Hand-over note: companion lamp for a human–robot interaction lab

I visited a university group that studies how people get on with expressive machines. They want a desk lamp companion robot: a lamp with two glowing eyes that turns, leans, nods and tilts its head, and that sees, hears and speaks. They build the units themselves for their own experiments, about 50 a year, and students repair them. The electronics must come out with hand keys, without taking the neck apart.

What they need:
- Base within a 190 mm circle, plugs aside. At rest, no taller than 300 mm. At most 2 kg, so that one hand can carry it.
- Turn at least 80° to either side. From its resting pose, look 35° above level and 50° below it. Tilt the head 30° to either side.
- Lean over a page: looking down, the eyes reach at least 170 mm from the base's centre line, whichever way it faces.
- Every movement can reach 180°/s, or gestures look sleepy.
- It carries a pair of sunglasses, 20 g, on its face.
- It stands free on the desk and must not tip at full reach with the sunglasses on, nor when it brakes there.
- The eyes are the lamp: at least 100 lm together, dimmable, with no bare points of light.
- Sessions of half an hour, indoors, up to 35 °C.

What it must fit:
- Their mains adapters: 12 V, 8 A (96 W), with a 5.5 × 2.1 mm barrel plug.
- A computer on a USB-C lead, which does the seeing and the talking. The robot supplies picture and sound and takes motion commands.

Poses and gestures will be reprogrammed constantly, so each movement must report its position to the computer.

# The design

**A head that reaches out but rests over its base**

Two demands pull against each other: 170 mm of reach, and under 300 mm of height at rest. A single leaning link is the simplest neck. With the shoulder axis at 88 mm, a 155 mm link and about 95 mm from the nod axis to the top of the eyes, it stands 338 mm tall. To get under 300 mm it has to rest 41° off upright, with the head hanging 100 mm to one side.

So I fold the neck like a Z: a 90 mm lower link leaning 38° back, then a 65 mm upper link coming forward, 12° above level. At rest the nod axis is then 10 + 55.4 − 63.6 = 2 mm from the yaw axis, and the eyes' top is at about 265 mm. (Counted in the side view from straight back, the two links stand at 52° and 168°.) With yaw, shoulder, elbow, nod and tilt that makes five joints.

Stretched out and leaning 70° forward, the nod axis is 155 × sin 70° − 10 = 136 mm out. The eyes, looking down, add 77 mm, so they reach 213 mm.

**What each joint has to hold**

I estimate the moving masses at 120 g (lower link with elbow drive), 110 g (upper link with nod drive), 50 g (neck) and 85 g (head), plus 20 g of sunglasses. At full reach they sit about 55, 120, 160, 204 and 213 mm from the yaw axis, which sums to 49 kg·mm. The shoulder axis is 10 mm further back, so it holds (49 + 0.385 × 10) × 9.81 / 1000 = 0.52 N m.

- Shoulder: 0.52 N m, and about 0.2 more to reach 180°/s in 0.15 s, so 0.7.
- Elbow: 0.23 N m held.
- Nod: 0.08 N m held.
- Yaw: 0.0077 kg m² brought to speed in the same 0.15 s, 0.16 N m.
- Tilt: 0.1 kg × 9.81 × 0.03 m × sin 35° = 0.02 N m.

A 12 V serial bus servo of 45 × 25 × 35 mm gives 0.98 N m rated, 2.9 at stall and 270°/s unloaded. At 0.7 N m it still turns at about 270 × (1 − 0.7/2.9) = 205°/s. It reports its position and has its driver inside. I use it on four joints. A micro servo rated at 0.12 N m suits the tilt but fails at the elbow, and at the nod it would spend two thirds of its rating on holding alone.

I could move the elbow and nod drives into the base and run belts up the neck. That saves the shoulder about 0.12 N m, which it can spare, and costs belts across two moving joints. The drives stay at their joints.

**Keeping it on the desk**

The base stands on a rubber ring of 72 mm radius, equally firm in every direction. My estimates of the total mass run from 1.4 to 1.55 kg; I take the light end, since that tips first. With the sunglasses, the centre of mass lies 49/1.42 = 35 mm out, which leaves 1.42 × 9.81 × 0.037 = 0.52 N m.

Of that mass, 608 g is a steel plate on the floor. Without it the centre lies 60 mm out and only 0.1 N m is left. Widening the base instead would take a foot about 250 mm across for the same margin, against 190 allowed. The shell is 169 mm across its belt.

Braking at the planned 0.2 N m is covered. A stop at the 2.9 N m stall torque would rock the base, so the controller ramps every move.

**Yaw unit**

The neck's overturning moment shouldn't go through the servo's own output. Two 25 × 37 × 7 mm ball bearings carry an aluminium hub, which the servo drives directly from below. Servo and bearings then share one axis twice over, so the servo's tail is held by a printed tongue 1.2 mm thick. In its plane it takes 2.9 N m / 29 mm = 100 N. Along the axis it bends easily, so nothing needs shimming.

**Neck joints**

A link hung on a horn from one side would rock. Each link therefore runs in a fork: servo on the right, a small 4 × 9 × 4 mm ball bearing on the left. Four M3 screws clamp an aluminium hub metal to metal on the horn, and its knurl is pressed into the link.

The first fork is screwed to the turntable. Two 4 mm shoulder screws in reamed holes pin each of the other two to the link before it. At the elbow they stand 16 mm apart, so stall puts 181 N on each; over the link's 4 × 12 mm of plastic that is 3.8 MPa. The cheek that carries the servo has only 3.5 mm of shoulder to bear on, so it sees 13 MPa, against about 45 at which PETG yields.

**Head**

Two printed cups hang on a 2.28 mm aluminium bridge. Each holds a ring of LEDs, 10 mm behind an opal acrylic front, so that the points blur. The camera looks out through the left pupil, with a black shield round its lens against the LEDs; the right pupil is a plain cap. Pads lead the camera's heat into the bridge.

Fronts held by silicone would have to be pushed off before the camera and the LED rings come out, so two M2 screws hold each front instead. Their posts stand against the wall in the two corners where the eye reaches past its ring. There they cover 2 × 28 = 56 mm² of about 2100, under 3% of the lit front.

On plain cups the sunglasses would need a band. Each cup therefore has a hook on its outer side, with an upright slot that narrows from 4 to 2 mm over 12 mm. Its faces stand 9.5° apart, and at a friction of 0.2 anything under 23° holds by itself. An earpiece pushed down with 5 N is gripped with 5 / (2 × 0.28) = 9 N a side, while the glasses weigh 0.2 N. The slots are 134 mm apart, for a frame about 140 mm wide.

**How the pieces are made**

At 50 a year a mould isn't worth making. Shell, deck, links, cheeks and cups are printed in PETG, which stands the drives' warmth better than PLA. Links lie flat on the bed, so that bending runs along the layers. Printing doesn't hold a bearing fit, so the small bearings' seats are milled and the pin holes reamed afterwards. Hubs and yaw housing are turned from 6061. Ballast, bridge, diffusers and foot ring are laser-cut.

**Leads and supply**

The servos have no hollow shaft, so the neck's leads run outside, in a slotted 15 mm polyethylene sleeve. It has 280 mm between its ties, which I estimate is just enough at full stretch on a 30 mm bend radius. A free bow between the deck and the sleeve takes up the yaw.

One servo stalled and three at their rating draw 2.7 + 3 × 0.9 = 5.4 A, inside a 6.25 A limiter on the servo rail. Two stalled at once, with the others at their rating, would hit the limiter. One output switches all five drives off.

That output depends on the program, and at stall the elbow squeezes a finger 30 mm from its axis with 2.9 / 0.03 = 97 N. So a latching stop button comes with each robot, in a box of its own between the adapter and the base, on half a metre of lead so that it stands clear of the neck. Its contact, rated for 10 A at 12 V DC, breaks the supply itself and so cuts all five drives; the USB lead feeds none of them. Once it is released, the controller leaves the drives off until the computer calls for them. Like the adapter, the box isn't drawn in the model.

**Assembly and service**

Ballast, window, foot ring and power socket go into the shell. Everything else hangs from the deck: yaw unit, controller, speaker, microphone, neck and head. It is built and plugged in the open, then sinks into the shell and is held by four M3 screws. For repair the same four screws release it; the power socket's lead is unplugged as it lifts.

**Check against the brief**

- Base circle: met, 169 mm of 190.
- Height at rest: met, about 265 mm of 300.
- Mass: met by estimate, 1.4 to 1.55 kg of 2, before wiring; to be weighed.
- Turn: met, ±90° for 80°. Look: met, 40° above level and 60° below, for 35° and 50°. Tilt: met, ±35° for 30°.
- Reach: met, 213 mm, and 194 mm at the worst place, for 170. The USB plug stands upright in the deck's right side; with the neck turned more than 35° toward it, the controller stops the lean at 57°.
- Speed: 205°/s calculated at the shoulder, the slowest joint, for 180; to be tested.
- Sunglasses: met by calculation, for a frame about 140 mm wide with earpieces between 2 and 4 mm thick. The drives carry the 20 g and the hooks grip the earpieces; quick nods with them on are to be tested. The earpieces aren't in the model. At 140 mm long they reach 140 − 24 = 116 mm behind the cups, and as the head looks up, the left one's tip swings down to where the cable sleeve bows out; whether it clears the sleeve is to be tested too.
- Standing at full reach with them on: met, with 0.52 N m in hand. Braking there: to be tested.
- Light: about 280 lm estimated at the LEDs, so 100 lm needs a front that passes a little over a third; that, and whether the points blur, is to be tested. Dimming: met, by the controller.
- Half-hour sessions at 35 °C: the shoulder holds about half its rating; to be tested.
- Adapter and USB-C: both plugs fit; picture, sound and commands share the one lead. The robot draws at most 7.6 A of the adapter's 8. That leaves 0.4 A for the tolerance of the 6.25 A limiter, which is still to be worked out. Position reports: met, every servo has an encoder.
- Electronics out with hand keys: met for the controller, which takes four deck screws and four of its own; to reach the camera and the LED rings, two screws let each eye's front off. Not met yet for the rings, the camera behind the left one, the speaker, the microphone and the USB socket: their 2.2 mm tapping screws have no hexagon socket and must become M2 socket screws in inserts.

Some weaknesses stay open. There are no brakes, so if power fails while the neck leans forward, it sinks against its gears. The stop button, pressed in a lean, lets it sink in the same way; if it drops fast enough to hurt a hand, the shoulder needs a brake or a spring. The elbow can still squeeze a finger until someone presses that button, so its servo needs a torque limit not far above the 0.23 N m it holds. And an adapter plugged straight into the base leaves the button out, until the base gets a socket that only the box's lead fits. Apart from the yaw's hard stops, the limits that keep the head off the base and the table are mostly in software; the shoulder needs a hard stop as well. The USB lead runs across the front of the deck, where a deep lean pushes it aside; an angled plug has to lead it away.

design.py (build123d, millimetres) builds the pieces and their assembly, and ends with product, the parts list, where each made piece names the folder of its shop programs. Its other words: bodies: what moves as one, the first standing still; joins: how the copies of a body hold; joints: a tree, each at 0 in the pose drawn; after: joints that move first; cables: drawn only; order: each copy with the way it comes from, and how far; show: about six seconds of the product at work; slings: cloth or cord fast to two bodies; in_place: wound, tied or threaded where it sits; yearly: how many are made in a year; spec: the ratings, loads, sizes and flows of such a product; drives: what moves each axis; tools: tool points with their payload; tolerances: datums, sizes and fits that matter, by piece. Part 1 of 2:

FILE: design.py
"""Desk lamp companion robot: five bus servos, a printed neck and two lit eyes."""

import functools
import math

from build123d import *


# ---------------------------------------------------------------- fits and fasteners
WALL = 2.4
PUSH_FIT = 0.25  # a side, between a print and what lies in it
LEAD_IN = 0.4
M2_CLEAR, M3_CLEAR, M3_COARSE = 2.4, 3.4, 3.6
M2_CLOSE, M2_HEAD_ROOM = 2.2, 4.4  # ISO 4762
M2_INSERT, M3_INSERT, INSERT_LENGTH = 3.0, 4.0, 4.0  # heat-set inserts
M3_SINK = 6.8  # ISO 10642
TAPPING_PILOT = 1.8  # ST 2.2
NUT_FLATS, NUT_SUNK = 5.5, 2.2  # ISO 10511 M3

ARM_X = -5
SHOULDER_Y, SHOULDER_Z = 10, 88
LOWER_LENGTH, LOWER_ANGLE = 90, 52
UPPER_LENGTH, UPPER_ANGLE = 65, 168
HEAD_PITCH, HEAD_ROLL = 12, 15
PITCH_UP = 40  # the furthest that the head looks up
ROLL_X, ROLL_Y, ROLL_Z = 4, -16, 35  # face of the roll horn, from the pitch axis
SHOULDER_TAIL, ELBOW_TAIL, PITCH_TAIL = 173, 183, 45  # the way each servo's motor end points

# ---------------------------------------------------------------- base
FOOT_R, FOOT_W, FOOT_H = 72, 8, 1.5  # a ring, so that the base stands as firmly in every direction
BASE_FOOT_R, BASE_BELT_R, BASE_TOP_R = 72.5, 85, 76
BELT_Z, DECK_Z, FLOOR_Z = 19, 66, 4
BELT_ROUND, TOP_ROUND = 5, 4.5
DECK_R, DECK_T, LEDGE_R = 71, 3, 69
DECK_SCREW_R, DECK_SCREW_ANGLE, BOSS_D = 66.5, 15, 8
JACK_ANGLE, JACK_Z, JACK_D, JACK_SEAT_D, JACK_SUNK, JACK_GRIP = 180, 42.5, 8, 15.5, 1.2, 3  # 5.5 x 2.1 panel socket, M8 x 1
JACK_PLUG_L = 30
WINDOW_ANGLE, WINDOW_Z, WINDOW_W, WINDOW_H, WINDOW_T, WINDOW_SUNK = 203, 34, 20, 22, 2, 0.5
HARNESS_R, HARNESS_ANGLE, HARNESS_HOLE, HARNESS_D = 53, 218, 13, 9.2
DECK_POST_R, DECK_POST_ANGLE, DECK_POST_D, DECK_POST_SUNK = 52, 22, 9, 1  # the yaw mount hangs on four posts
USB_R, USB_ANGLE, USB_SCREWS, USB_SEAT = 57.5, 3, 20, 3.6  # USB Type-C panel socket
USB_NOSE, USB_SHELL, USB_PLUG_L = (4.2, 9.8), (2.5, 8.3, 6.5), 17  # the shell is USB Type-C's: across, along, deep
SPEAKER_R, SPEAKER_ANGLE, SPEAKER_SCREWS = 55, 72, 46
SPEAKER_W, SPEAKER_L, SPEAKER_H = 20, 40, 8
MIC_R, MIC_ANGLE, MIC_SCREWS, MIC_PORT = 58, 170, 15, 2.5
SEAT_PAD, GASKET_T = 2.2, 2  # the foam is squeezed by 30%
BALLAST_R, BALLAST_T = 60, 7.94
BALLAST_SCREW_R, BALLAST_SCREW_ANGLES = 48, (60, 180, 310)  # uneven, so that it goes in one way only
STANDOFF_H = 25
STANDOFFS = [(-33.5, -28), (-45, 27), (14, -31), (14, 31)]
BOARD_R, BOARD_HALF, BOARD_END, BOARD_NOTCH, BOARD_T = 65, 58, 20, 25, 1.6
JST = {2: ("PH", 3.9, 4.5, 6, 8), 2.5: ("XH", 4.9, 5.75, 7, 9.8), 3.96: ("VH", 3.9, 8.5, 3.2, 16.5)}  # by pitch: series, length beyond the pins, width, height bare and plugged
SOCKETS = {  # ways, pitch, middle of the pin row, turn; only the four servo sockets, which carry the same, are alike
    "Power socket": (2, 3.96, (-44, 38), 0),
    "Yaw socket": (3, 2.5, (-30, -17.5), 90),
    "Shoulder socket": (3, 2.5, (-37.5, -17.5), 90),
    "Elbow socket": (3, 2.5, (-45, -17.5), 90),
    "Pitch socket": (3, 2.5, (-52.5, -17.5), 90),
    "Light socket": (2, 2.5, (-42.5, -27.5), 0),
    "Roll socket": (3, 2, (-45, -35.5), 0),
    "Camera socket": (4, 2, (-1, -29), 180),
    "Data socket": (5, 2, (12, -54), 0),
    "Microphone socket": (6, 2, (-29, 46), 0),
    "Speaker socket": (2, 2, (8, 41.5), 90),
}

# ---------------------------------------------------------------- bus servo, STS3215 size: origin on the horn's face, motor end along +X
SERVO_L, SERVO_W, SERVO_H, SERVO_NOSE = 45.2, 24.7, 35, 10.2
SERVO_FACE = 3  # from the horn's face to the case
SERVO_HOLES, SERVO_BACK_HOLES = ([(x, y) for x in (8.3, far) for y in (-10.25, 10.25)] for far in (29, 32.75))  # STS3215, horn side and back
SERVO_PORT_X, SERVO_PORTS = 18.5, (-5.3, 5.3)
PLUG_W, PLUG_L, PLUG_SUNK, PLUG_OUT = 4, 9.8, 5, 2.5  # Molex 5264, three ways
PLUG_GRIP = 0.04  # a plug is held by friction
HORN_D, HORN_T, HORN_CIRCLE, HORN_BOSS = 20, 2.5, 14, 6  # STS3215 horn, four M3 holes
HORN_THREAD = 2.2  # how far the screws go into the horn
SERVO_MID = SERVO_L / 2 - SERVO_NOSE
POCKET_L, POCKET_W = SERVO_L + 2 * PUSH_FIT, SERVO_W + 2 * PUSH_FIT
HOUSING_L, HOUSING_W, HOUSING_ROUND = POCKET_L + 2 * WALL, POCKET_W + 2 * WALL, 4
HOUSING_START = 10.5  # from the horn's face
HOUSING_BACK = 2  # the screws go two diameters into the case
PLATE_T, PLATE_RIM = 3.5, 2.5  # under the servo's face and round it

# ---------------------------------------------------------------- yaw bearing unit
YAW_HORN_Z = 46
YAW_BORE, YAW_SEAT, YAW_WIDTH = 25, 37, 7  # bearing 6805
SEAT_PLAY, JOURNAL_GRIP, END_PLAY = 0.02, 0.01, 0.05  # the inner rings are pressed on, the outer ones slide in
YAW_LOWER_Z, YAW_UPPER_Z = 45, 54
SEAT_SHOULDER_D, HUB_SHOULDER_D = 34, 28
BARREL_D, FLANGE_D, FLANGE_Z, FLANGE_T, COLUMN_R = 42, 59, 48, 3, 26
HUB_BORE, HUB_HOLE, HUB_SKIRT, HORN_RECESS, HUB_SCREW = 20.5, 8, 1.5, 20.1, 8
HUB_STEP, HUB_FLANGE_D, HUB_FLANGE_T, HUB_SCREW_R = 0.5, 42, 4, 16.5
MOUNT_R, MOUNT_TOP, ARM_W, LIP_GAP = 36, 55, 14, 0.2
TONGUE_W, TONGUE_T, TONGUE_TIP, TONGUE_ROOT, TONGUE_FRAME = 26.4, 1.2, 25, 47, 6
STOP_R, STOP_L, STOP_W, STOP_TOP, STOP_ANGLE = 38, 7, 10, 61.5, 68
TURNTABLE_R, TURNTABLE_Z, TURNTABLE_T = 43, 68, 5.5
YAW_TOP, MOUNT_Z = YAW_UPPER_Z + YAW_WIDTH, YAW_HORN_Z - SERVO_FACE
HUB_Z, HUB_WELL_Z, HUB_TOP = YAW_HORN_Z - HUB_SKIRT, YAW_HORN_Z + HUB_SCREW - HORN_THREAD, YAW_TOP + HUB_STEP + HUB_FLANGE_T
BOARD_Z = MOUNT_Z - STANDOFF_H - BOARD_T

# ---------------------------------------------------------------- neck: x counts from the lower link's middle plane
LINK_RIGHT = 6
LOWER_LEFT, UPPER_LEFT, NECK_LEFT = -6, -5.5, -5  # each link runs in a fork that is clamped on the one before
FORK_GAP, CHEEK_T = 0.5, 6
HUB_R, UPPER_DEPTH = 12, 13
HORN_X, PITCH_SHIFT = 12, 3
TAIL_SUNK = 1.9  # the pitch servo's rear screws lie flush, since its lead slides between their plate and the roll bracket
HORN_SCREW = 16
KNURL_D, KNURL_GRIP, HEADS_ROOM, PILOT_DEPTH = 19, 0.08, 20.2, 1.6  # a metal hub in each link
HUB_BODY = HORN_SCREW - HORN_THREAD
STEM_D, STEM_X, JOURNAL_X = 6, -5, -10.5
IDLER_BORE, IDLER_D, IDLER_W = 4, 9, 4  # bearing 684
IDLER_LIP, IDLER_RELIEF, DRIFT_HOLE = 7.5, 0.4, 4.6
IDLER_GRIP, IDLER_PLAY = 0.04, 0.02  # the outer ring is pressed in, the inner one slides on
CHEEK_HALF, CHEEK_REACH, CHEEK_FOOT_T = 12.5, 23, 3
CHEEK_FRONT, CHEEK_WEB, CHEEK_BACK, PLATE_WEB = -47, -13.5, 25, -33
LEFT_FOOT_X, RIGHT_FOOT_X, FOOT_CORNER = -19.5, 26, 8
LEFT_FOOT_SCREWS, RIGHT_FOOT_SCREWS = [(-16, -27), (-16, 21)], [(13, -43), (22, 21)]  # all four are reached with the neck complete
ELBOW_BOLTS, NECK_BOLTS = [(-8, -19), (8, -19)], [(-13, -13.5), (15, -13.5)]  # from the axis
LOBE_R, PIVOT_LOBE_R = 5, 9
BOLT_D, BOLT_L, BOLT_THREAD, BOLT_HEAD, BOLT_X = 4, 20, 5, 7, -10.5  # shoulder screws in reamed holes dowel each fork to its link
COLLAR_R, COLLAR_GAP = 14, 2
LINK_END, SADDLE_FRONT, SADDLE_LOW, SADDLE_TOP = -13, -20, -15.5, -11.5  # from the elbow axis
SHELF_Z, POST_Y, POST_T, POST_TOP, POST_GUSSET = 12.5, 17.5, 6.5, 41, 4.5
POST_SCREW_X, POST_SCREW_Z = 2, (21, 37)

# ---------------------------------------------------------------- micro bus servo, STS3032 size: origin as for the large one
MICRO_L, MICRO_W, MICRO_H, MICRO_NOSE, MICRO_FACE = 23.2, 12.1, 28.5, 6, 4.5
EAR_SPAN, EAR_HOLES, EAR_DEPTH, EAR_T = 32, 28, 10, 1.6
LEVER_T, LEVER_W, LEVER_HUB, LEVER_HOLES = 3, 6, 10, (10, 16)
SPLINE_D, SPLINE_TEETH, SPLINE_SUNK = 4.9, 25, 1
MICRO_MID = MICRO_L / 2 - MICRO_NOSE
BRACKET_W = 12

# ---------------------------------------------------------------- head: x from its middle, y up from the pupils, z forward from the cups' backs
EYE_RISE = 29.5  # pupils above the roll axis
EYE = [(2.5, 0), (4.5, 13), (10, 24.5), (19, 30), (33, 28), (48, 21), (55.5, 9), (58.5, -5), (57, -18), (50, -27), (37, -30.5), (22, -28.5), (10.5, -21.5), (4, -11)]
CUP_DEPTH, CUP_BACK, CUP_WALL, CUP_RIM = 24, 1.8, 2.6, 1.4
CUP_TUCK = (3, 0.7, 0.1, 0, 0, 0, 0)  # inset of the wall at even steps from back to rim
DIFFUSER_Z, DIFFUSER_T = 19, 3
PUPIL_X, PUPIL_D, PUPIL_PROUD = 25, 11.5, 0.5
SHIELD_D, SHIELD_BORE, SHIELD_FRONT, APERTURE_D = 14, 8.5, 2, 6.5  # M8 lens
RING_X, RING_D, RING_Z, RING_T, RING_HOLE = 30.5, 45, 7.4, 1.2, 11
RING_SCREWS, RING_SOCKET_X = [(6, -8.5), (6, 8.5)], 10  # from the ring's middle
CAMERA_W, CAMERA_L, CAMERA_Z, CAMERA_T, CAMERA_SCREWS, LENS_L = 14, 28, 4.2, 1, 22, 14.5
SHIELD_BODY, SHIELD_L = DIFFUSER_Z - 0.4 - RING_Z - RING_T, DIFFUSER_Z + DIFFUSER_T + PUPIL_PROUD - RING_Z - RING_T
POST_D = 5.4
CUP_VENTS = [(39, 18), (41, 13.5), (43, -14), (42, -18.5), (40, -23)]
FRONT_SCREWS = [(15, 22.5), (48.3, -22.5)]  # in the corners outside the LED ring, where their posts shade least
HOOK_L, HOOK = 10, [(52, -3), (71, -3), (71, 13), (69, 13), (68, 1), (66, 1), (65, 13), (63, 13), (63, 1), (52, 1)]  # an earpiece of the sunglasses wedges in its slot
PAD_W, PAD_L, PAD_T, PAD_SPAN = 4, 14, 5, 10  # thermal pads, squeezed by 16%
BRIDGE_T, BRIDGE_TOP, BRIDGE_LOW, BRIDGE_HALF = 2.28, 0.5, -24, 33
BRIDGE_SCREWS = [(20, -18.5), (20, 18.5)]

# ---------------------------------------------------------------- slotted cable sleeve, from the deck to the head
SLEEVE_D, SLEEVE_WALL, SLOT_PITCH, SLOT_W = 15, 0.8, 13, 2.6
SLEEVE = [(-46, -24, 87), (-39, -4, 86.5), (-33.5, 18, 85), (-31.5, 52, 82), (-37, 87, 89), (-44, 112, 105.5), (-52.5, 123, 131), (-57, 120, 153.5), (-56, 103, 174.5), (-45, 73, 192),
          (-26, 43, 202.5), (-10.5, 31.5, 209.5), (-2, 30, 212)]  # 280 between the ties: at full reach it still bends on a radius of 30
TIE_W, TIE_T, TIE_BAR, TIE_ROOM = 2.5, 1, 2, 0.9
TIE_FROM_START, TIE_FROM_END = 43, 4.3
SLEEVE_STEPS = 17
HARNESS_BOW = [((-43.5, -43, 73), 170), ((-45.5, -54, 74.5), 170), ((-48, -63, 83), 90), ((-49, -53, 92), 0), ((-48.5, -37, 88.5), -8)]  # places and headings


def polar(radius, angle):
    return radius * math.cos(math.radians(angle)), radius * math.sin(math.radians(angle))


def circle_of(radius, count, start=0):
    return [polar(radius, start + 360 * k / count) for k in range(count)]


ELBOW_YZ, PITCH_YZ = polar(LOWER_LENGTH, LOWER_ANGLE), polar(UPPER_LENGTH, UPPER_ANGLE)
BAR_ANGLE = math.degrees(math.atan2(ELBOW_YZ[1] + ELBOW_BOLTS[0][1], ELBOW_YZ[0]))  # the lower link runs to its clamp, under the elbow axis
BASE_LEAN = math.atan2(BASE_BELT_R - BASE_TOP_R, DECK_Z - BELT_Z)
HORN_HOLES, COLUMNS, HUB_SCREWS = circle_of(HORN_CIRCLE / 2, 4), circle_of(COLUMN_R, 4, 45), circle_of(HUB_SCREW_R, 4, 45)
DECK_SCREWS, DECK_POSTS = circle_of(DECK_SCREW_R, 4, DECK_SCREW_ANGLE), circle_of(DECK_POST_R, 4, DECK_POST_ANGLE)
BALLAST_SCREWS, TONGUE_SCREWS = [polar(BALLAST_SCREW_R, angle) for angle in BALLAST_SCREW_ANGLES], SERVO_HOLES[2:]
ABOVE, BELOW = (Align.CENTER, Align.CENTER, Align.MIN), (Align.CENTER, Align.CENTER, Align.MAX)


def wall_plane(angle, z, lean=BASE_LEAN):
    """A plane at the base's upper cone; its normal points outward."""
    radius = BASE_BELT_R - (z - BELT_Z) * math.tan(BASE_LEAN)
    return Plane((*polar(radius, angle), z), x_dir=(*polar(1, angle + 90), 0), z_dir=(*polar(math.cos(lean), angle), math.sin(lean)))


def under_deck(radius, angle, drop=0):
    """A place under the deck, with X pointing outward."""
    return Location((*polar(radius, angle), DECK_Z - DECK_T - drop), (0, 0, angle))


def drive_plane(tail, shift=0):
    """The horn's face of a neck servo, from its joint's axis."""
    return Plane((HORN_X + shift, 0, 0), x_dir=(0, *polar(1, tail)), z_dir=(-1, 0, 0))


def across(x):
    """A sketch plane square to the neck's axes."""
    return Plane.YZ.offset(x)


def pair(span):
    return [(0, -span / 2), (0, span / 2)]


def turned(profile):
    """A solid of revolution about Z from its half section (r, z)."""
    with BuildPart() as part:
        with BuildSketch(Plane.XZ):
            Polygon(*profile, align=None)
        revolve(axis=Axis.Z)
    return part.part


@functools.cache
def sleeve_path():
    """A chain of tangent arcs along the sleeve's middle."""
    curve, arcs = Edge.make_spline([Vector(p) for p in SLEEVE]), []
    for k in range(30):
        heading = arcs[-1].tangent_at(1) if arcs else curve.tangent_at(0)
        arcs.append(Edge.make_tangent_arc(curve.position_at(k / 30), heading, curve.position_at((k + 1) / 30)))
    return Wire(arcs)


def sleeve_frames(count):
    """Planes square to the sleeve at even steps, without twist."""
    path, side, frames = sleeve_path(), Vector(0.3, 0, 1), []
    for k in range(count + 1):
        heading = path.tangent_at(k / count)
        side = (side - heading * side.dot(heading)).normalized()
        frames.append(Plane(path.position_at(k / count), x_dir=side, z_dir=heading))
    return frames


def tie_frame(distance, toward):
    """Where a tie goes round the sleeve: Z along the sleeve, X toward the eye that holds it."""
    point, heading = sleeve_path().position_at(distance / sleeve_path().length), sleeve_path().tangent_at(distance / sleeve_path().length)
    return Plane(point, x_dir=toward - heading * toward.dot(heading), z_dir=heading).location


def tie_eye(reach, bundle=SLEEVE_D):
    """The lug that a cable tie is threaded through."""
    start = bundle / 2 + 0.3
    with BuildPart() as eye:
        with Locations((start, 0)):
            Box(reach, 4, 6.4, align=(Align.MIN, Align.CENTER, Align.CENTER))
        with Locations((start + TIE_BAR, 0)):
            Box(TIE_T + 0.5, 4, TIE_W + 0.7, align=(Align.MIN, Align.CENTER, Align.CENTER), mode=Mode.SUBTRACT)
    return eye.part


FLIP = Rot(180, 0, 0)
shoulder = Pos(ARM_X, SHOULDER_Y, SHOULDER_Z)
elbow = shoulder * Pos(0, *ELBOW_YZ)
pitch = elbow * Pos(0, *PITCH_YZ)
neck = pitch * Rot(HEAD_PITCH, 0, 0)
roll = neck * Pos(ROLL_X, ROLL_Y, ROLL_Z) * Rot(90, 0, 0)
head = roll * Rot(0, 0, -HEAD_ROLL) * Pos(0, EYE_RISE, BRIDGE_T)
ties = [tie_frame(TIE_FROM_START, Vector(1, 0, 0)), tie_frame(sleeve_path().length - TIE_FROM_END, Vector(0, *polar(-1, HEAD_PITCH)))]
harness = under_deck(HARNESS_R + (HARNESS_HOLE - HARNESS_D) / 2 - 0.3, HARNESS_ANGLE, 3.2)


# ================================================================ base
def make_base_shell():
    ledge_z, rebate_r = DECK_Z - DECK_T, DECK_R + PUSH_FIT
    boss_r, boss_z = DECK_SCREW_R - BOSS_D / 2, ledge_z - 7
    inner_r = lambda z: BASE_BELT_R - WALL - (z - BELT_Z) * math.tan(BASE_LEAN)
    with BuildPart() as shell:
        with BuildSketch(Plane.XZ) as section:
            Polygon((0, FOOT_H), (BASE_FOOT_R, FOOT_H), (BASE_BELT_R, BELT_Z), (BASE_TOP_R, DECK_Z), (rebate_r, DECK_Z), (rebate_r, ledge_z), (LEDGE_R, ledge_z),
                    (LEDGE_R, ledge_z - 1.5), (inner_r(ledge_z - 10), ledge_z - 10), (inner_r(BELT_Z) - 0.2, BELT_Z + 0.5), (BASE_FOOT_R - 1.2, FLOOR_Z), (0, FLOOR_Z), align=None)
            fillet(section.vertices().sort_by_distance((BASE_BELT_R, BELT_Z))[0], BELT_ROUND)
            fillet(section.vertices().sort_by_distance((BASE_TOP_R, DECK_Z))[0], TOP_ROUND)
        revolve(axis=Axis.Z)
        # Gussets under the ledge take the deck's inserts
        for k in range(4):
            with BuildSketch(Plane.XZ.rotated((0, 0, DECK_SCREW_ANGLE + 90 * k))):
                Polygon((boss_r, ledge_z), (boss_r, boss_z), (inner_r(boss_z - 16) + 0.8, boss_z - 16), (inner_r(ledge_z) + 0.8, ledge_z), align=None)
            extrude(amount=BOSS_D / 2, both=True)
        with Locations(*[(x, y, ledge_z) for x, y in DECK_SCREWS]):
            Cylinder(M3_INSERT / 2, INSERT_LENGTH + 2, align=BELOW, mode=Mode.SUBTRACT)
        # Pocket that centres the ballast
        with BuildSketch(Plane.XZ):
            with Locations((BALLAST_R + 0.4, FLOOR_Z)):
                Polygon((0, 0), (WALL, 0), (WALL, 3), (1, 3), (0, 2), align=None)
        revolve(axis=Axis.Z)
        with Locations(*[Location((x, y, FOOT_H), (180, 0, 0)) for x, y in BALLAST_SCREWS]):
            CounterSinkHole(M3_CLEAR / 2, M3_SINK / 2, FLOOR_Z, 90)
        # Power socket, between two spot faces
        with BuildSketch(wall_plane(JACK_ANGLE, JACK_Z).offset(-1.8)):
            Circle(JACK_SEAT_D / 2 + 6)
        extrude(amount=-4, taper=45)
        with Locations(wall_plane(JACK_ANGLE, JACK_Z, 0).offset(-JACK_SUNK)):
            with Locations((0, 0, -JACK_GRIP)):
                Cone(JACK_SEAT_D / 2 + 4, JACK_SEAT_D / 2, 4, align=BELOW, mode=Mode.SUBTRACT)
            Cylinder(JACK_D / 2 + 0.15, 10, mode=Mode.SUBTRACT)
            Cylinder(5.5, 3, align=ABOVE, mode=Mode.SUBTRACT)
        # Rebate of the indicator window, with two gabled openings behind it
        pane = wall_plane(WINDOW_ANGLE, WINDOW_Z)
        with BuildSketch(pane.offset(-1.8)):
            RectangleRounded(WINDOW_W + 7, WINDOW_H + 7, 4)
        extrude(amount=-2.2, taper=45)
        with BuildSketch(Plane(pane.origin, x_dir=pane.z_dir, z_dir=-pane.x_dir)):  # its roof slopes, to print without support
            deep, half = WINDOW_SUNK + WINDOW_T, WINDOW_H / 2 + PUSH_FIT
            Polygon((-deep, -half), (deep, -half), (deep, half + 1.4 * deep), (-deep, half), align=None)
        extrude(amount=WINDOW_W / 2 + PUSH_FIT, both=True, mode=Mode.SUBTRACT)
        with BuildSketch(pane):
            side, top = WINDOW_W / 4 - 1.5, WINDOW_H / 2 - 2
            with GridLocations(WINDOW_W / 2 - 1, 0, 2, 1):
                Polygon((-side, -top), (side, -top), (side, top - side), (0, top), (-side, top - side), align=None)
        extrude(amount=-6, mode=Mode.SUBTRACT)
    return shell.part


def make_deck():
    with BuildPart() as deck:
        with BuildSketch(Plane.XY.offset(DECK_Z)):
            Circle(DECK_R)
            Circle(TURNTABLE_R + 0.8, mode=Mode.SUBTRACT)
            with Locations(*DECK_SCREWS):
                Circle(M3_CLEAR / 2, mode=Mode.SUBTRACT)
            with Locations(polar(HARNESS_R, HARNESS_ANGLE)):
                Circle(HARNESS_HOLE / 2, mode=Mode.SUBTRACT)
        extrude(amount=-DECK_T)
        chamfer(deck.edges().filter_by(GeomType.CIRCLE).filter_by(lambda edge: math.isclose(edge.radius, HARNESS_HOLE / 2)), 0.8)
        chamfer(deck.faces().sort_by(Axis.Z)[0].outer_wire().edges(), LEAD_IN)
        add(harness * tie_eye(5.5, HARNESS_D))
        # Posts that carry the yaw mount, each with a rib toward the rim
        foot, ceiling = MOUNT_TOP - DECK_POST_SUNK, DECK_Z - DECK_T
        with Locations(*[(x, y, foot) for x, y in DECK_POSTS]):
            Cylinder(DECK_POST_D / 2, ceiling - foot, align=ABOVE)
        chamfer(deck.edges().group_by(Axis.Z)[0], LEAD_IN)
        for k in range(4):
            with BuildSketch(Plane.XZ.rotated((0, 0, DECK_POST_ANGLE + 90 * k))):
                Polygon((DECK_POST_R, ceiling), (DECK_POST_R, MOUNT_TOP + 1), (DECK_POST_R + 5, MOUNT_TOP + 1), (DECK_POST_R + 12, ceiling), align=None)
            extrude(amount=WALL / 2, both=True)
        with Locations(*[(x, y, foot) for x, y in DECK_POSTS]):
            Cylinder(M3_INSERT / 2, INSERT_LENGTH + 2, align=ABOVE, mode=Mode.SUBTRACT)
        # Seats of the speaker, the microphone and the USB socket
        with BuildSketch(under_deck(SPEAKER_R, SPEAKER_ANGLE)):
            SlotOverall(SPEAKER_L, SPEAKER_W, rotation=90)
        extrude(amount=-SEAT_PAD)
        with Locations(under_deck(MIC_R, MIC_ANGLE)):
            Cylinder(5, SEAT_PAD, align=BELOW)
        for radius, angle, span in ((SPEAKER_R, SPEAKER_ANGLE, SPEAKER_SCREWS), (MIC_R, MIC_ANGLE, MIC_SCREWS), (USB_R, USB_ANGLE, USB_SCREWS)):
            with Locations(under_deck(radius, angle, USB_SEAT)):
                with Locations(*pair(span)):
                    Cylinder(POST_D / 2, USB_SEAT, align=ABOVE)
                    Cylinder(TAPPING_PILOT / 2, USB_SEAT + 2, align=ABOVE, mode=Mode.SUBTRACT)
        with BuildSketch(under_deck(SPEAKER_R, SPEAKER_ANGLE)):  # sound slots
            with GridLocations(0, 4, 1, 7):
                SlotOverall(11, 2)
        with BuildSketch(under_deck(MIC_R, MIC_ANGLE)):
            Circle(MIC_PORT / 2)
        with BuildSketch(under_deck(USB_R, USB_ANGLE)):
            RectangleRounded(USB_NOSE[0] + 2 * PUSH_FIT, USB_NOSE[1] + 2 * PUSH_FIT, 1.8)
        extrude(amount=DECK_T + 1, both=True, mode=Mode.SUBTRACT)
    return deck.part


def make_foot_ring():
    with BuildPart() as ring:
        with BuildSketch():
            Circle(FOOT_R)
            Circle(FOOT_R - FOOT_W, mode=Mode.SUBTRACT)
        extrude(amount=FOOT_H)
    return ring.part


def make_indicator_window():
    with BuildPart() as window:
        with BuildSketch():
            RectangleRounded(WINDOW_W, WINDOW_H, 0.5)
        extrude(amount=WINDOW_T)
    return window.part


def ballast_outline():
    """A disc with room round the yaw servo and a way out for its lead."""
    with BuildSketch() as outline:
        Circle(BALLAST_R)
        with Locations((SERVO_MID, 0)):
            RectangleRounded(SERVO_L + 4, SERVO_W + 4, 4, mode=Mode.SUBTRACT)
        with Locations((28, -16)):
            SlotOverall(32, 8, rotation=90, mode=Mode.SUBTRACT)
    return outline.sketch


def make_ballast():
    with BuildPart() as ballast:
        extrude(ballast_outline(), amount=BALLAST_T)
        with Locations(*BALLAST_SCREWS):
            Hole(1.5)  # tapped M3
    return ballast.part


def make_speaker_gasket():
    with BuildPart() as gasket:
        with BuildSketch():
            SlotOverall(SPEAKER_L, SPEAKER_W, rotation=90)
            SlotOverall(SPEAKER_L - 6, SPEAKER_W - 6, rotation=90, mode=Mode.SUBTRACT)
        extrude(amount=GASKET_T)
    return gasket.part


def make_microphone_gasket():
    with BuildPart() as gasket:
        with BuildSketch():
            Circle(4.5)
            Circle(1.5, mode=Mode.SUBTRACT)
        extrude(amount=GASKET_T)
    return gasket.part


def controller_outline():
    """A horseshoe round the yaw servo, with a flat that passes the shell's left gusset."""
    with BuildSketch() as outline:
        Circle(BOARD_R)
        with Locations((BOARD_END, 0)):
            Rectangle(2 * BOARD_R, 2 * BOARD_HALF, align=(Align.MAX, Align.CENTER), mode=Mode.INTERSECT)
        with Locations((-BOARD_NOTCH, 0)):
            Rectangle(BOARD_R, 2 * BOARD_NOTCH, align=(Align.MIN, Align.CENTER), mode=Mode.SUBTRACT)
        with Locations(polar(DECK_SCREW_R, DECK_SCREW_ANGLE + 180)):
            Rectangle(BOSS_D + 2, BOARD_R, rotation=DECK_SCREW_ANGLE, mode=Mode.SUBTRACT)
        fillet(outline.vertices(), 3)
    return outline.sketch


def make_controller_board():
    with BuildPart() as board:
        extrude(controller_outline(), amount=BOARD_T)
        with Locations(*STANDOFFS):
            Hole(1.6)
        _, step, middle, turn = SOCKETS["Power socket"]
        with Locations(Location(middle, turn + 90)):
            with Locations(*pair(step)):
                Hole(0.85)  # JST VH pins
    return board.part


# ================================================================ yaw axis
def make_yaw_mount():
    """A spider that hangs under the deck and carries the bearing unit, the yaw servo and the controller."""
    with BuildPart() as mount:
        with BuildSketch(Plane.XY.offset(MOUNT_Z)):
            Circle(MOUNT_R)
            for places, width in ((DECK_POSTS, ARM_W), (STANDOFFS, ARM_W - 4)):
                for place in places:
                    SlotCenterPoint(Vector(place) / 2, place, width)
            RectangleRounded(TONGUE_ROOT + TONGUE_FRAME, TONGUE_W + 2 + 2 * TONGUE_FRAME, 3, align=(Align.MIN, Align.CENTER))
            Rectangle(STOP_R + STOP_L / 2, STOP_W, align=(Align.MAX, Align.CENTER))
            Circle(SEAT_SHOULDER_D / 2, mode=Mode.SUBTRACT)
        extrude(amount=MOUNT_TOP - MOUNT_Z)
        with Locations((0, 0, YAW_LOWER_Z - LIP_GAP)):  # the lip under it keeps the lower outer ring in its seat
            Cylinder(BARREL_D / 2 + 0.1, MOUNT_TOP - MOUNT_Z, align=ABOVE, mode=Mode.SUBTRACT)
        with Locations((0, 0, FLANGE_Z)):
            Cylinder(FLANGE_D / 2 + 0.5, MOUNT_TOP - FLANGE_Z, align=ABOVE, mode=Mode.SUBTRACT)
            Cone(BARREL_D / 2 + 0.1, BARREL_D / 2 + 0.1 + LEAD_IN, LEAD_IN, align=BELOW, mode=Mode.SUBTRACT)
        with Locations((-STOP_R, 0, MOUNT_TOP)):  # the post that stops the turntable
            Box(STOP_L, STOP_W, STOP_TOP - MOUNT_TOP, align=ABOVE)
        # The servo hangs on its horn. A thin tongue holds its tail: stiff against the torque, it gives along the axis, so that the bearings take the thrust
        with BuildSketch(Plane.XY.offset(MOUNT_Z)):
            Rectangle(TONGUE_ROOT, TONGUE_W + 2, align=(Align.MIN, Align.CENTER))
        extrude(amount=MOUNT_TOP - MOUNT_Z, mode=Mode.SUBTRACT)
        with BuildSketch(Plane.XY.offset(MOUNT_Z)):
            with Locations((TONGUE_ROOT, 0)):
                Rectangle(TONGUE_ROOT - TONGUE_TIP, TONGUE_W, align=(Align.MAX, Align.CENTER))
            with Locations(*TONGUE_SCREWS):
                Circle(M2_CLEAR / 2, mode=Mode.SUBTRACT)
        extrude(amount=TONGUE_T)
        # One post's seat locates the mount, the slot opposite clocks it, and the other two leave room
        close, wide = DECK_POST_D + 0.3, DECK_POST_D + 1.3
        with BuildSketch(Plane.XY.offset(MOUNT_TOP)):
            with Locations(DECK_POSTS[0]):
                Circle(close / 2)
            with Locations(DECK_POSTS[2]):
                SlotOverall(wide, close, rotation=DECK_POST_ANGLE)
            with Locations(*DECK_POSTS[1::2]):
                Circle(wide / 2)
        extrude(amount=-DECK_POST_SUNK, mode=Mode.SUBTRACT)
        with Locations(*[(x, y, MOUNT_TOP) for x, y in DECK_POSTS]):
            Hole(M3_COARSE / 2)
        with Locations(*[(x, y, MOUNT_Z) for x, y in COLUMNS + STANDOFFS]):
            Hole(M3_INSERT / 2)
    return mount.part


def make_bearing_housing():
    barrel, seat, shoulder, c = BARREL_D / 2, (YAW_SEAT + SEAT_PLAY) / 2, SEAT_SHOULDER_D / 2, LEAD_IN
    lower_seat = YAW_LOWER_Z + YAW_WIDTH + END_PLAY
    with BuildPart() as housing:
        with BuildSketch(Plane.XZ):
            Polygon((seat + c, YAW_LOWER_Z), (barrel - c, YAW_LOWER_Z), (barrel, YAW_LOWER_Z + c), (barrel, FLANGE_Z), (FLANGE_D / 2, FLANGE_Z), (FLANGE_D / 2, FLANGE_Z + FLANGE_T),
                    (barrel, FLANGE_Z + FLANGE_T), (barrel, YAW_TOP - c), (barrel - c, YAW_TOP), (seat + c, YAW_TOP), (seat, YAW_TOP - c), (seat, YAW_UPPER_Z), (shoulder, YAW_UPPER_Z),
                    (shoulder, lower_seat), (seat, lower_seat), (seat, YAW_LOWER_Z + c), align=None)  # seats of two 6805 bearings
        revolve(axis=Axis.Z)
        with Locations(*[(x, y, FLANGE_Z) for x, y in COLUMNS]):
            Hole(M3_CLEAR / 2)
    return housing.part


def make_yaw_hub():
    shaft, flange, step, recess, c = (YAW_BORE + JOURNAL_GRIP) / 2, HUB_FLANGE_D / 2, HUB_SHOULDER_D / 2, HORN_RECESS / 2, LEAD_IN
    with BuildPart() as hub:
        with BuildSketch(Plane.XZ):
            Polygon((recess + c, HUB_Z), (shaft - c, HUB_Z), (shaft, HUB_Z + c), (shaft, YAW_TOP), (step, YAW_TOP), (step, YAW_TOP + HUB_STEP), (flange, YAW_TOP + HUB_STEP),
                    (flange, HUB_TOP - c), (flange - c, HUB_TOP), (HUB_BORE / 2, HUB_TOP), (HUB_BORE / 2, HUB_WELL_Z), (HUB_HOLE / 2, HUB_WELL_Z), (HUB_HOLE / 2, YAW_HORN_Z),
                    (recess, YAW_HORN_Z), (recess, HUB_Z + c), align=None)  # journal of two 6805 bearings; the recess centres the STS3215 horn
        revolve(axis=Axis.Z)
        with Locations(*[(x, y, YAW_HORN_Z) for x, y in HORN_HOLES]):
            Hole(M3_CLEAR / 2)
        with Locations(*[(x, y, HUB_TOP) for x, y in HUB_SCREWS]):
            Hole(1.5)  # tapped M3
    return hub.part


def make_turntable():
    low = TURNTABLE_Z - TURNTABLE_T
    with BuildPart() as table:
        with Locations((0, 0, TURNTABLE_Z)):
            Cylinder(TURNTABLE_R, TURNTABLE_T, align=BELOW)
        chamfer(table.edges().filter_by(GeomType.CIRCLE), LEAD_IN)
        with Locations((0, 0, HUB_TOP)):
            Cylinder(HUB_FLANGE_D / 2 + 0.15, TURNTABLE_T, align=BELOW, mode=Mode.SUBTRACT)
        chamfer(table.faces().sort_by(Axis.Z)[0].inner_wires()[0].edges(), LEAD_IN)
        with Locations(*[Location((*polar(STOP_R, a), low), (0, 0, a)) for a in (-STOP_ANGLE, STOP_ANGLE)]):  # stop lugs
            Box(STOP_L, STOP_W, 5, align=BELOW)
        with Locations(*[(x, y, TURNTABLE_Z) for x, y in HUB_SCREWS]):
            CounterSinkHole(M3_CLEAR / 2, M3_SINK / 2, TURNTABLE_T, 90)
        with Locations(*[(ARM_X + x, SHOULDER_Y + y, TURNTABLE_Z) for x, y in LEFT_FOOT_SCREWS + RIGHT_FOOT_SCREWS]):
            Hole(M3_INSERT / 2, TURNTABLE_T)
    return table.part


# ================================================================ neck
def servo_plate(plane):
    """The plate that a servo's face is screwed to; its rim keys the case."""
    with BuildPart() as plate:
        with BuildSketch(plane.offset(PLATE_T - SERVO_FACE)):
            with Locations((SERVO_MID, 0)):
                RectangleRounded(HOUSING_L, HOUSING_W, HOUSING_ROUND)
        extrude(amount=-PLATE_T - PLATE_RIM)
        with BuildSketch(plane.offset(-SERVO_FACE)):
            with Locations((SERVO_MID, 0)):
                RectangleRounded(POCKET_L, POCKET_W, HOUSING_ROUND - WALL)
        extrude(amount=-PLATE_RIM, mode=Mode.SUBTRACT)
        chamfer(plate.faces().sort_by(Axis.X)[-1].inner_wires()[0].edges(), LEAD_IN)
    return plate.part


def servo_ways(plane):
    """Room for the horn, its hub and the servo's screws, to be cut from a right cheek."""
    with BuildPart() as ways:
        with BuildSketch(plane.offset(-SERVO_FACE)):
            Circle(HORN_D / 2 + 0.4)
            with Locations(*SERVO_HOLES):
                Circle(M2_CLEAR / 2)
        extrude(amount=15)
        with BuildSketch(plane.offset(PLATE_T - SERVO_FACE)):
            with Locations(*SERVO_HOLES):
                Circle(M2_HEAD_ROOM / 2)
            with Locations(*[(x - 1, y * 0.88) for x, y in SERVO_HOLES[:2]]):
                Circle(M2_HEAD_ROOM / 2)
        extrude(amount=15)
    return ways.part


def idler_seat(inner_x):
    """Seat of a 684 bearing in a left cheek, with a hole behind it for the drift."""
    seat, lip, floor = (IDLER_D - IDLER_GRIP) / 2, IDLER_LIP / 2, -IDLER_W - IDLER_RELIEF
    return across(inner_x) * turned([(0, 0), (seat + LEAD_IN, 0), (seat, -LEAD_IN), (seat, -IDLER_W), (lip, -IDLER_W), (lip, floor), (DRIFT_HOLE / 2, floor), (DRIFT_HOLE / 2, -CHEEK_T), (0, -CHEEK_T)])


def hub_seat(left_x, shift=0):
    """The bore in which a link sits on its hub's knurl, and the room of the horn screws' heads."""
    seat, step = (KNURL_D - KNURL_GRIP) / 2, HORN_X + shift - HUB_BODY
    return across(0) * turned([(0, LINK_RIGHT), (seat + LEAD_IN, LINK_RIGHT), (seat, LINK_RIGHT - LEAD_IN), (seat, step), (HEADS_ROOM / 2, step), (HEADS_ROOM / 2, left_x), (0, left_x)])


def bolt_holes(bolts, left_x):
    """Reamed holes of a fork's shoulder screws, with spot faces for their heads."""
    with BuildPart() as holes:
        with Locations(across(BOLT_X)):
            with Locations(*bolts):
                Cylinder(BOLT_D / 2, left_x - BOLT_X, align=ABOVE)
                Cylinder(BOLT_HEAD / 2 + 0.2, CHEEK_T, align=BELOW)
    return holes.part


def shoulder_cheek_outline():
    """It leans back with the lower link, on a web that runs down to the foot."""
    floor, lean = TURNTABLE_Z - SHOULDER_Z, Rot(0, 0, BAR_ANGLE)
    toe, tip, heel = [tuple((lean * Pos(u, v)).position)[:2] for u, v in ((-CHEEK_HALF, CHEEK_HALF), (CHEEK_REACH, CHEEK_HALF), (CHEEK_REACH, -CHEEK_HALF))]
    with BuildSketch() as outline:
        Polygon((CHEEK_WEB, floor), (CHEEK_BACK, floor), heel, tip, toe, (CHEEK_WEB, floor + 9), align=None)
        fillet(outline.vertices().sort_by(Axis.Y)[-3:], 3)
    return outline.sketch


def make_left_shoulder_cheek():
    inner, floor = LOWER_LEFT - FORK_GAP, TURNTABLE_Z - SHOULDER_Z
    with BuildPart() as cheek:
        extrude(across(inner) * shoulder_cheek_outline(), amount=CHEEK_T, dir=(-1, 0, 0))
        with BuildSketch(Plane.XY.offset(floor)) as foot:
            Polygon((LEFT_FOOT_X, CHEEK_FRONT + FOOT_CORNER), (LEFT_FOOT_X + FOOT_CORNER, CHEEK_FRONT), (LINK_RIGHT, CHEEK_FRONT), (LINK_RIGHT, CHEEK_BACK), (LEFT_FOOT_X, CHEEK_BACK), align=None)
            fillet(foot.vertices().group_by(Axis.X)[0], 4)
            with Locations(*LEFT_FOOT_SCREWS):
                Circle(M3_CLEAR / 2, mode=Mode.SUBTRACT)
        extrude(amount=CHEEK_FOOT_T)
        add(shoulder.inverse() * ties[0] * tie_eye(9))
        add(idler_seat(inner), mode=Mode.SUBTRACT)
    return cheek.part


def make_right_shoulder_cheek():
    inner, floor, drive = LINK_RIGHT + FORK_GAP, TURNTABLE_Z - SHOULDER_Z, drive_plane(SHOULDER_TAIL)
    with BuildPart() as cheek:
        extrude(across(inner) * shoulder_cheek_outline(), amount=CHEEK_T, dir=(1, 0, 0))
        with BuildSketch(Plane.XY.offset(floor)) as foot:
            Polygon((inner, CHEEK_FRONT), (RIGHT_FOOT_X - FOOT_CORNER, CHEEK_FRONT), (RIGHT_FOOT_X, CHEEK_FRONT + FOOT_CORNER), (RIGHT_FOOT_X, CHEEK_BACK), (inner, CHEEK_BACK), align=None)
            fillet(foot.vertices().group_by(Axis.X)[-1], 4)
            with Locations(*RIGHT_FOOT_SCREWS):
                Circle(M3_CLEAR / 2, mode=Mode.SUBTRACT)
        extrude(amount=CHEEK_FOOT_T)
        with BuildSketch(across(inner + CHEEK_T)):  # web under the servo plate
            Polygon((PLATE_WEB, floor), (10, floor), (10, -14), (PLATE_WEB, -9.5), align=None)
        extrude(amount=5)
        add(servo_plate(drive))
        add(servo_ways(drive), mode=Mode.SUBTRACT)
    return cheek.part


def make_drive_housing():
    back = -SERVO_H - HOUSING_BACK
    with BuildPart() as housing:
        with BuildSketch(Plane.XY.offset(back)):
            with Locations((SERVO_MID, 0)):
                RectangleRounded(HOUSING_L, HOUSING_W, HOUSING_ROUND)
        extrude(amount=-HOUSING_START - back)
        chamfer(housing.edges().group_by(Axis.Z)[0], 0.6)
        with BuildSketch(Plane.XY.offset(-SERVO_H)):
            with Locations((SERVO_MID, 0)):
                RectangleRounded(POCKET_L, POCKET_W, HOUSING_ROUND - WALL)
        extrude(amount=SERVO_H, mode=Mode.SUBTRACT)
        chamfer(housing.faces().sort_by(Axis.Z)[-1].inner_wires()[0].edges(), LEAD_IN)
        with BuildSketch(Plane.XY.offset(back)):  # screws and the window for the plugs
            with Locations(*SERVO_BACK_HOLES):
                Circle(M2_CLEAR / 2)
            with Locations((SERVO_PORT_X, 0)):
                RectangleRounded(7, 22.5, 1.5)
        extrude(amount=HOUSING_BACK, mode=Mode.SUBTRACT)
        with BuildSketch(Plane.YZ.offset(-SERVO_NOSE)):  # two slots in the nose
            with Locations((-8, -15.5), (-8, -22.5)):
                Rectangle(4, 5.5)
        extrude(amount=-2 * WALL, mode=Mode.SUBTRACT)
        with BuildSketch(Plane.YZ.offset(SERVO_L - SERVO_NOSE)):  # vent at the motor
            with Locations((-8, -29.5)):
                Rectangle(6, 9)
        extrude(amount=2 * WALL, mode=Mode.SUBTRACT)
    return housing.part


def hub_profile(shift):
    """Half section (r, z) of a link's hub from the horn's face outward: flange, knurl, stem and the journal of the 684 bearing."""
    flange, stem, tip = (HORN_X + shift - x for x in (LINK_RIGHT, STEM_X, JOURNAL_X))
    knurl, journal, c = KNURL_D / 2, (IDLER_BORE - IDLER_PLAY) / 2, LEAD_IN
    return [(HORN_D / 2, 0), (HORN_D / 2, flange), (knurl, flange), (knurl, HUB_BODY - c), (knurl - c, HUB_BODY), (STEM_D / 2, HUB_BODY), (STEM_D / 2, stem), (journal, stem),
            (journal, tip - c), (journal - c, tip)]


def link_hub(shift):
    """The horn screws clamp metal on metal, and the knurl drives the link."""
    profile = hub_profile(shift)
    with BuildPart() as hub:
        with BuildSketch(Plane.XZ):
            Polygon((0, 0), *profile, (0, profile[-1][1]), align=None)
        revolve(axis=Axis.Z)
        Cylinder(HORN_BOSS / 2 + 0.05, PILOT_DEPTH, align=ABOVE, mode=Mode.SUBTRACT)  # sits on the STS3215 horn's boss
        with Locations(*HORN_HOLES):
            Hole(M3_CLEAR / 2)
    return hub.part


def make_horn_hub():
    return link_hub(0)


def make_pitch_hub():
    return link_hub(PITCH_SHIFT)


def lower_link_outline():
    with BuildSketch() as outline:
        with Locations(Rot(0, 0, BAR_ANGLE)):
            with Locations((-HUB_R, 0)):
                RectangleRounded(2 * LOWER_LENGTH, 2 * HUB_R, 7, align=(Align.MIN, Align.CENTER))
        with Locations((ELBOW_YZ[0] + ELBOW_BOLTS[1][0] + LOBE_R, ELBOW_YZ[1] + LINK_END)):
            Rectangle(2 * LOWER_LENGTH, 2 * LOWER_LENGTH, align=Align.MAX, mode=Mode.INTERSECT)
        fillet(outline.vertices().group_by(Axis.X)[-1], 3)
    return outline.sketch


def make_lower_link():
    with BuildPart() as link:
        extrude(across(LOWER_LEFT) * lower_link_outline(), amount=LINK_RIGHT - LOWER_LEFT, dir=(1, 0, 0))
        chamfer(link.edges().group_by(Axis.X)[0] + link.edges().group_by(Axis.X)[-1], 0.6)
        add(hub_seat(LOWER_LEFT), mode=Mode.SUBTRACT)
        with Locations(across(0)):
            with Locations(*[(ELBOW_YZ[0] + y, ELBOW_YZ[1] + z) for y, z in ELBOW_BOLTS]):
                Hole(BOLT_D / 2)
    return link.part


def lobed_outline(bolts, pivot_r):
    """A lobe at each bolt and one at the pivot, with a waisted web between them."""
    with BuildSketch() as outline:
        (front, low), (rear, _) = bolts
        Polygon((front, low - 3), (rear, low - 3), (rear, low + 2), (pivot_r - 2, 0), (2 - pivot_r, 0), (front, low + 2), align=None)
        Circle(pivot_r)
        with Locations(*bolts):
            Circle(LOBE_R)
        fillet([v for v in outline.vertices() if min(abs(v.Y - low), abs(v.Y)) > 0.01], 2)
    return outline.sketch


def nut_pockets(bolts):
    with BuildPart() as pockets:
        with BuildSketch(across(LINK_RIGHT)):
            with Locations(*bolts):
                Circle(BOLT_D / 2)
        extrude(amount=CHEEK_T)
        with BuildSketch(across(LINK_RIGHT + CHEEK_T - NUT_SUNK)):
            with Locations(*bolts):
                RegularPolygon(NUT_FLATS / 2 + 0.15, 6, major_radius=False)
        extrude(amount=10)
    return pockets.part


def make_left_elbow_cheek():
    with BuildPart() as cheek:
        extrude(across(LOWER_LEFT) * lobed_outline(ELBOW_BOLTS, PIVOT_LOBE_R), amount=CHEEK_T, dir=(-1, 0, 0))
        # The saddle caps the lower link's end and stops the elbow as it folds
        with BuildSketch(across(LOWER_LEFT - CHEEK_T)) as saddle:
            Polygon((SADDLE_FRONT, SADDLE_LOW), (-7, SADDLE_LOW), (-7, SADDLE_TOP), (SADDLE_FRONT, SADDLE_TOP), align=None)
            fillet(saddle.vertices().group_by(Axis.X)[0], 1.5)
        extrude(amount=CHEEK_T + LINK_RIGHT - LOWER_LEFT - PUSH_FIT)
        with BuildSketch(across(LOWER_LEFT)):
            with Locations((-ELBOW_YZ[0], -ELBOW_YZ[1])):
                add(lower_link_outline())
            offset(amount=PUSH_FIT)
        extrude(amount=LINK_RIGHT - LOWER_LEFT, mode=Mode.SUBTRACT)
        add(bolt_holes(ELBOW_BOLTS, LOWER_LEFT), mode=Mode.SUBTRACT)
        add(idler_seat(LOWER_LEFT), mode=Mode.SUBTRACT)
    return cheek.part


def right_clamp(bolts, drive, shift):
    """The clamp half that carries a servo: it passes under the hub to the servo plate."""
    (front, low), (rear, _) = bolts
    with BuildPart() as cheek:
        with BuildSketch(across(LINK_RIGHT)) as jaw:
            Polygon((front, low - LOBE_R), (rear, low - LOBE_R), (rear, -7), (front, -7), align=None)
            Circle(HUB_R + 0.7, mode=Mode.SUBTRACT)
            fillet(jaw.vertices().group_by(Axis.Y)[-1], 0.8)
            with Locations(*bolts):
                Circle(LOBE_R)
        extrude(amount=CHEEK_T)
        with BuildSketch(across(LINK_RIGHT + COLLAR_GAP + shift)):  # a collar leads the servo's torque from the plate into the jaw
            toe = front + LOBE_R if shift else front - LOBE_R
            Circle(COLLAR_R)
            Polygon((max(toe, front), low - LOBE_R), (rear, low - LOBE_R), (rear + LOBE_R, low), (COLLAR_R - 2, 0), (toe, 0), (toe, low), align=None)
            with Locations(bolts[1]):
                Circle(LOBE_R)
        extrude(amount=CHEEK_T - COLLAR_GAP)
        add(servo_plate(drive))
        add(servo_ways(drive), mode=Mode.SUBTRACT)
        add(nut_pockets(bolts), mode=Mode.SUBTRACT)
    return cheek.part


def make_right_elbow_cheek():
    return right_clamp(ELBOW_BOLTS, drive_plane(ELBOW_TAIL), 0)


def make_upper_link():
    nose, half = PITCH_YZ[0] + NECK_BOLTS[0][0] - LOBE_R - 0.5, UPPER_DEPTH / 2
    with BuildPart() as link:
        with BuildSketch(across(UPPER_LEFT)) as outline:
            RectangleRounded(-nose, UPPER_DEPTH, 3, align=(Align.MAX, Align.CENTER))
            Circle(HUB_R)
            fillet([v for v in outline.vertices() if -HUB_R < v.X < -3], 20)
            with Locations(PITCH_YZ):  # the neck link's hub turns in this scoop
                Circle(HUB_R + 0.7, mode=Mode.SUBTRACT)
        extrude(amount=LINK_RIGHT - UPPER_LEFT)
        with Locations(Pos(0, *PITCH_YZ) * Rot(-PITCH_UP, 0, 0) * neck.inverse() * ties[1]):  # the sleeve's tied end dips into this hollow as the head looks up
            Cylinder(SLEEVE_D / 2 + TIE_T + TIE_ROOM, 2 * SLEEVE_D, mode=Mode.SUBTRACT)
        add(hub_seat(UPPER_LEFT), mode=Mode.SUBTRACT)
        with Locations(across(0)):
            with Locations(*[(PITCH_YZ[0] + y, PITCH_YZ[1] + z) for y, z in NECK_BOLTS]):
                Hole(BOLT_D / 2)
    return link.part


def make_left_pitch_cheek():
    with BuildPart() as cheek:
        extrude(across(UPPER_LEFT) * lobed_outline(NECK_BOLTS, PIVOT_LOBE_R), amount=CHEEK_T, dir=(-1, 0, 0))
        add(bolt_holes(NECK_BOLTS, UPPER_LEFT), mode=Mode.SUBTRACT)
        add(idler_seat(UPPER_LEFT), mode=Mode.SUBTRACT)
    return cheek.part

def make_right_pitch_cheek():
    drive = drive_plane(PITCH_TAIL, PITCH_SHIFT)
    with BuildPart() as cheek:
        add(right_clamp(NECK_BOLTS, drive, PITCH_SHIFT))
        with BuildSketch(drive.offset(PLATE_T - SERVO_FACE)):
            with Locations(*SERVO_HOLES[2:]):
                Circle(M2_HEAD_ROOM / 2)
        extrude(amount=-TAIL_SUNK, mode=Mode.SUBTRACT)
    return cheek.part


def make_neck_link():
    back = POST_Y + POST_T
    with BuildPart() as link:
        with BuildSketch(across(NECK_LEFT)):
            Circle(HUB_R)
            Polygon(polar(HUB_R - 0.1, 6), (back, SHELF_Z), (back, POST_TOP), (POST_Y, POST_TOP), (POST_Y, SHELF_Z + POST_GUSSET), (POST_Y - POST_GUSSET, SHELF_Z), (2, SHELF_Z), (2, 0),
                    align=None)  # post
        extrude(amount=LINK_RIGHT - NECK_LEFT)
        add(neck.inverse() * ties[1] * tie_eye(5))
        add(hub_seat(NECK_LEFT, PITCH_SHIFT), mode=Mode.SUBTRACT)
        with Locations(*[Location((POST_SCREW_X, back, z), (-90, 0, 0)) for z in POST_SCREW_Z]):
            Cylinder(M2_CLEAR / 2, POST_T, align=BELOW, mode=Mode.SUBTRACT)
    return link.part


def make_roll_bracket():
    face, middle = ROLL_Y + EAR_DEPTH + EAR_T, ROLL_Z - MICRO_MID
    top, chin, relief = middle + EAR_SPAN / 2 + 1, middle - EAR_SPAN / 2 - PUSH_FIT, POST_GUSSET + LEAD_IN
    with BuildPart() as bracket:
        with BuildSketch(across(ROLL_X - BRACKET_W / 2)) as outline:
            Polygon((ROLL_Y + MICRO_FACE, 6.5), (1.7, 6.5), (1.7, SHELF_Z), (POST_Y - relief, SHELF_Z), (POST_Y, SHELF_Z + relief), (POST_Y, top), (face, top), (face, chin),
                    (ROLL_Y + MICRO_FACE, chin), align=None)
            fillet(outline.vertices().sort_by_distance((POST_Y, top))[0], 4)
            Circle(HUB_R + PUSH_FIT, mode=Mode.SUBTRACT)
            with Locations((face, middle)):
                Rectangle(ROLL_Y + MICRO_H + PUSH_FIT - face, MICRO_L + 2 * PUSH_FIT, align=(Align.MIN, Align.CENTER), mode=Mode.SUBTRACT)
        extrude(amount=BRACKET_W)
        with Locations(*[Location((ROLL_X, face, middle + z), (90, 0, 0)) for _, z in pair(EAR_HOLES)]):
            Cylinder(TAPPING_PILOT / 2, 6.5, align=BELOW, mode=Mode.SUBTRACT)
        with Locations(*[Location((POST_SCREW_X, POST_Y, z), (-90, 0, 0)) for z in POST_SCREW_Z]):
            Cylinder(M2_INSERT / 2, INSERT_LENGTH + 1.5, align=BELOW, mode=Mode.SUBTRACT)
    return bracket.part


# ================================================================ head
def eye_outline(inset=0, z=0):
    """The right eye's outline, drawn in by inset."""
    rim = Edge.make_spline([(x, y, z) for x, y in EYE], periodic=True)
    steps = [k / 26 for k in range(26)]
    return Face(Wire([Edge.make_spline([rim.position_at(t) + rim.tangent_at(t).cross(Vector(0, 0, 1)) * inset for t in steps], periodic=True, parameters=[*steps, 1])]))


@functools.cache
def make_right_eye_cup():
    step = CUP_DEPTH / (len(CUP_TUCK) - 1)
    with BuildPart() as cup:
        loft([eye_outline(tuck, k * step) for k, tuck in enumerate(CUP_TUCK)])
        with BuildSketch():
            Polygon(*HOOK, align=None)
        extrude(amount=HOOK_L)
        with BuildPart(mode=Mode.SUBTRACT):
            loft([eye_outline(tuck + CUP_WALL, k * step) for k, tuck in enumerate(CUP_TUCK)])
            split(bisect_by=Plane.XY.offset(CUP_BACK))
            with Locations(*FRONT_SCREWS):  # the hollow leaves the front's posts standing against the wall
                Cylinder(M2_INSERT, CUP_DEPTH + 1, align=ABOVE, mode=Mode.SUBTRACT)
        extrude(eye_outline(CUP_RIM, DIFFUSER_Z), amount=CUP_DEPTH, dir=(0, 0, 1), mode=Mode.SUBTRACT)
        # Posts of the LED ring and the camera, and bosses for the bridge
        with Locations(*[(RING_X + x, y, RING_Z) for x, y in RING_SCREWS]):
            Cylinder(POST_D / 2, RING_Z, align=BELOW)
            Cylinder(TAPPING_PILOT / 2, 6.5, align=BELOW, mode=Mode.SUBTRACT)
        with Locations(*[(PUPIL_X, y) for _, y in pair(CAMERA_SCREWS)]):
            Cylinder(M2_INSERT, CAMERA_Z, align=ABOVE)
            Cylinder(M2_INSERT / 2, CAMERA_Z, align=ABOVE, mode=Mode.SUBTRACT)
        with Locations(*BRIDGE_SCREWS):
            Cylinder(M2_INSERT, INSERT_LENGTH + 2, align=ABOVE)
            Cylinder(M2_INSERT / 2, INSERT_LENGTH + 1, align=ABOVE, mode=Mode.SUBTRACT)
        with Locations(*[(x, y, DIFFUSER_Z) for x, y in FRONT_SCREWS]):
            Cylinder(M2_INSERT / 2, INSERT_LENGTH + 2, align=BELOW, mode=Mode.SUBTRACT)
        with BuildSketch():  # windows for the plugs and the thermal pads, and vents
            with Locations(*CUP_VENTS):
                SlotOverall(10, 2.4)
            with Locations((PUPIL_X, 0)):
                Rectangle(PAD_SPAN + PAD_W + 2 * PUSH_FIT, PAD_L + 2 * PUSH_FIT)
            with Locations((RING_X + RING_SOCKET_X, 0)):
                RectangleRounded(6, 11, 1)
        extrude(amount=CUP_BACK, mode=Mode.SUBTRACT)
    return cup.part


def make_left_eye_cup():
    with BuildPart() as cup:
        add(mirror(make_right_eye_cup(), about=Plane.YZ, mode=Mode.PRIVATE))
    return cup.part


def make_diffuser():
    with BuildPart() as diffuser:
        extrude(eye_outline(CUP_RIM + PUSH_FIT), amount=DIFFUSER_T, dir=(0, 0, 1))
        with Locations((PUPIL_X, 0)):
            Hole(PUPIL_D / 2 + 0.1)
        with Locations(*FRONT_SCREWS):
            Hole(M2_CLEAR / 2)
    return diffuser.part


def make_pupil_cap():
    with BuildPart() as cap:
        Cylinder(SHIELD_D / 2, SHIELD_BODY, align=ABOVE)
        Cylinder(PUPIL_D / 2, SHIELD_L, align=ABOVE)
        chamfer(cap.edges().sort_by(Axis.Z)[-1], LEAD_IN)
        Cylinder(SHIELD_BORE / 2, SHIELD_L - SHIELD_FRONT, align=ABOVE, mode=Mode.SUBTRACT)
    return cap.part


def make_light_shield():
    with BuildPart() as shield:
        add(make_pupil_cap())
        Hole(APERTURE_D / 2)
    return shield.part


def make_led_ring():
    with BuildPart() as ring:
        with BuildSketch():
            Circle(RING_D / 2)
            with Locations((PUPIL_X - RING_X, 0)):
                Circle(RING_HOLE / 2, mode=Mode.SUBTRACT)
            with Locations(*RING_SCREWS):
                Circle(M2_CLEAR / 2, mode=Mode.SUBTRACT)
        extrude(amount=RING_T)
    return ring.part


def bridge_outline():
    """Its wings lie behind the cups, and are the camera's heat sink."""
    top = BRIDGE_SCREWS[1][1] + 4
    with BuildSketch() as outline:
        half = [(BRIDGE_HALF, BRIDGE_LOW), (BRIDGE_HALF, top), (15, top), (5, BRIDGE_TOP)]
        Polygon(*half, *[(-u, v) for u, v in reversed(half)], align=None)
        fillet(outline.vertices(), 3)
        with Locations(*[(side * u, v) for u, v in BRIDGE_SCREWS for side in (-1, 1)]):
            Circle(M2_CLEAR / 2, mode=Mode.SUBTRACT)
        with GridLocations(2 * PUPIL_X, 0, 2, 1):  # the camera's plug passes, either way round
            RectangleRounded(5.5, 9.5, 1, mode=Mode.SUBTRACT)
    return outline.sketch


def make_eye_bridge():
    with BuildPart() as bridge:
        extrude(bridge_outline(), amount=BRIDGE_T, dir=(0, 0, 1))
        with Locations(*[(0, r - EYE_RISE) for r in LEVER_HOLES]):
            Hole(M2_CLOSE / 2)
    return bridge.part
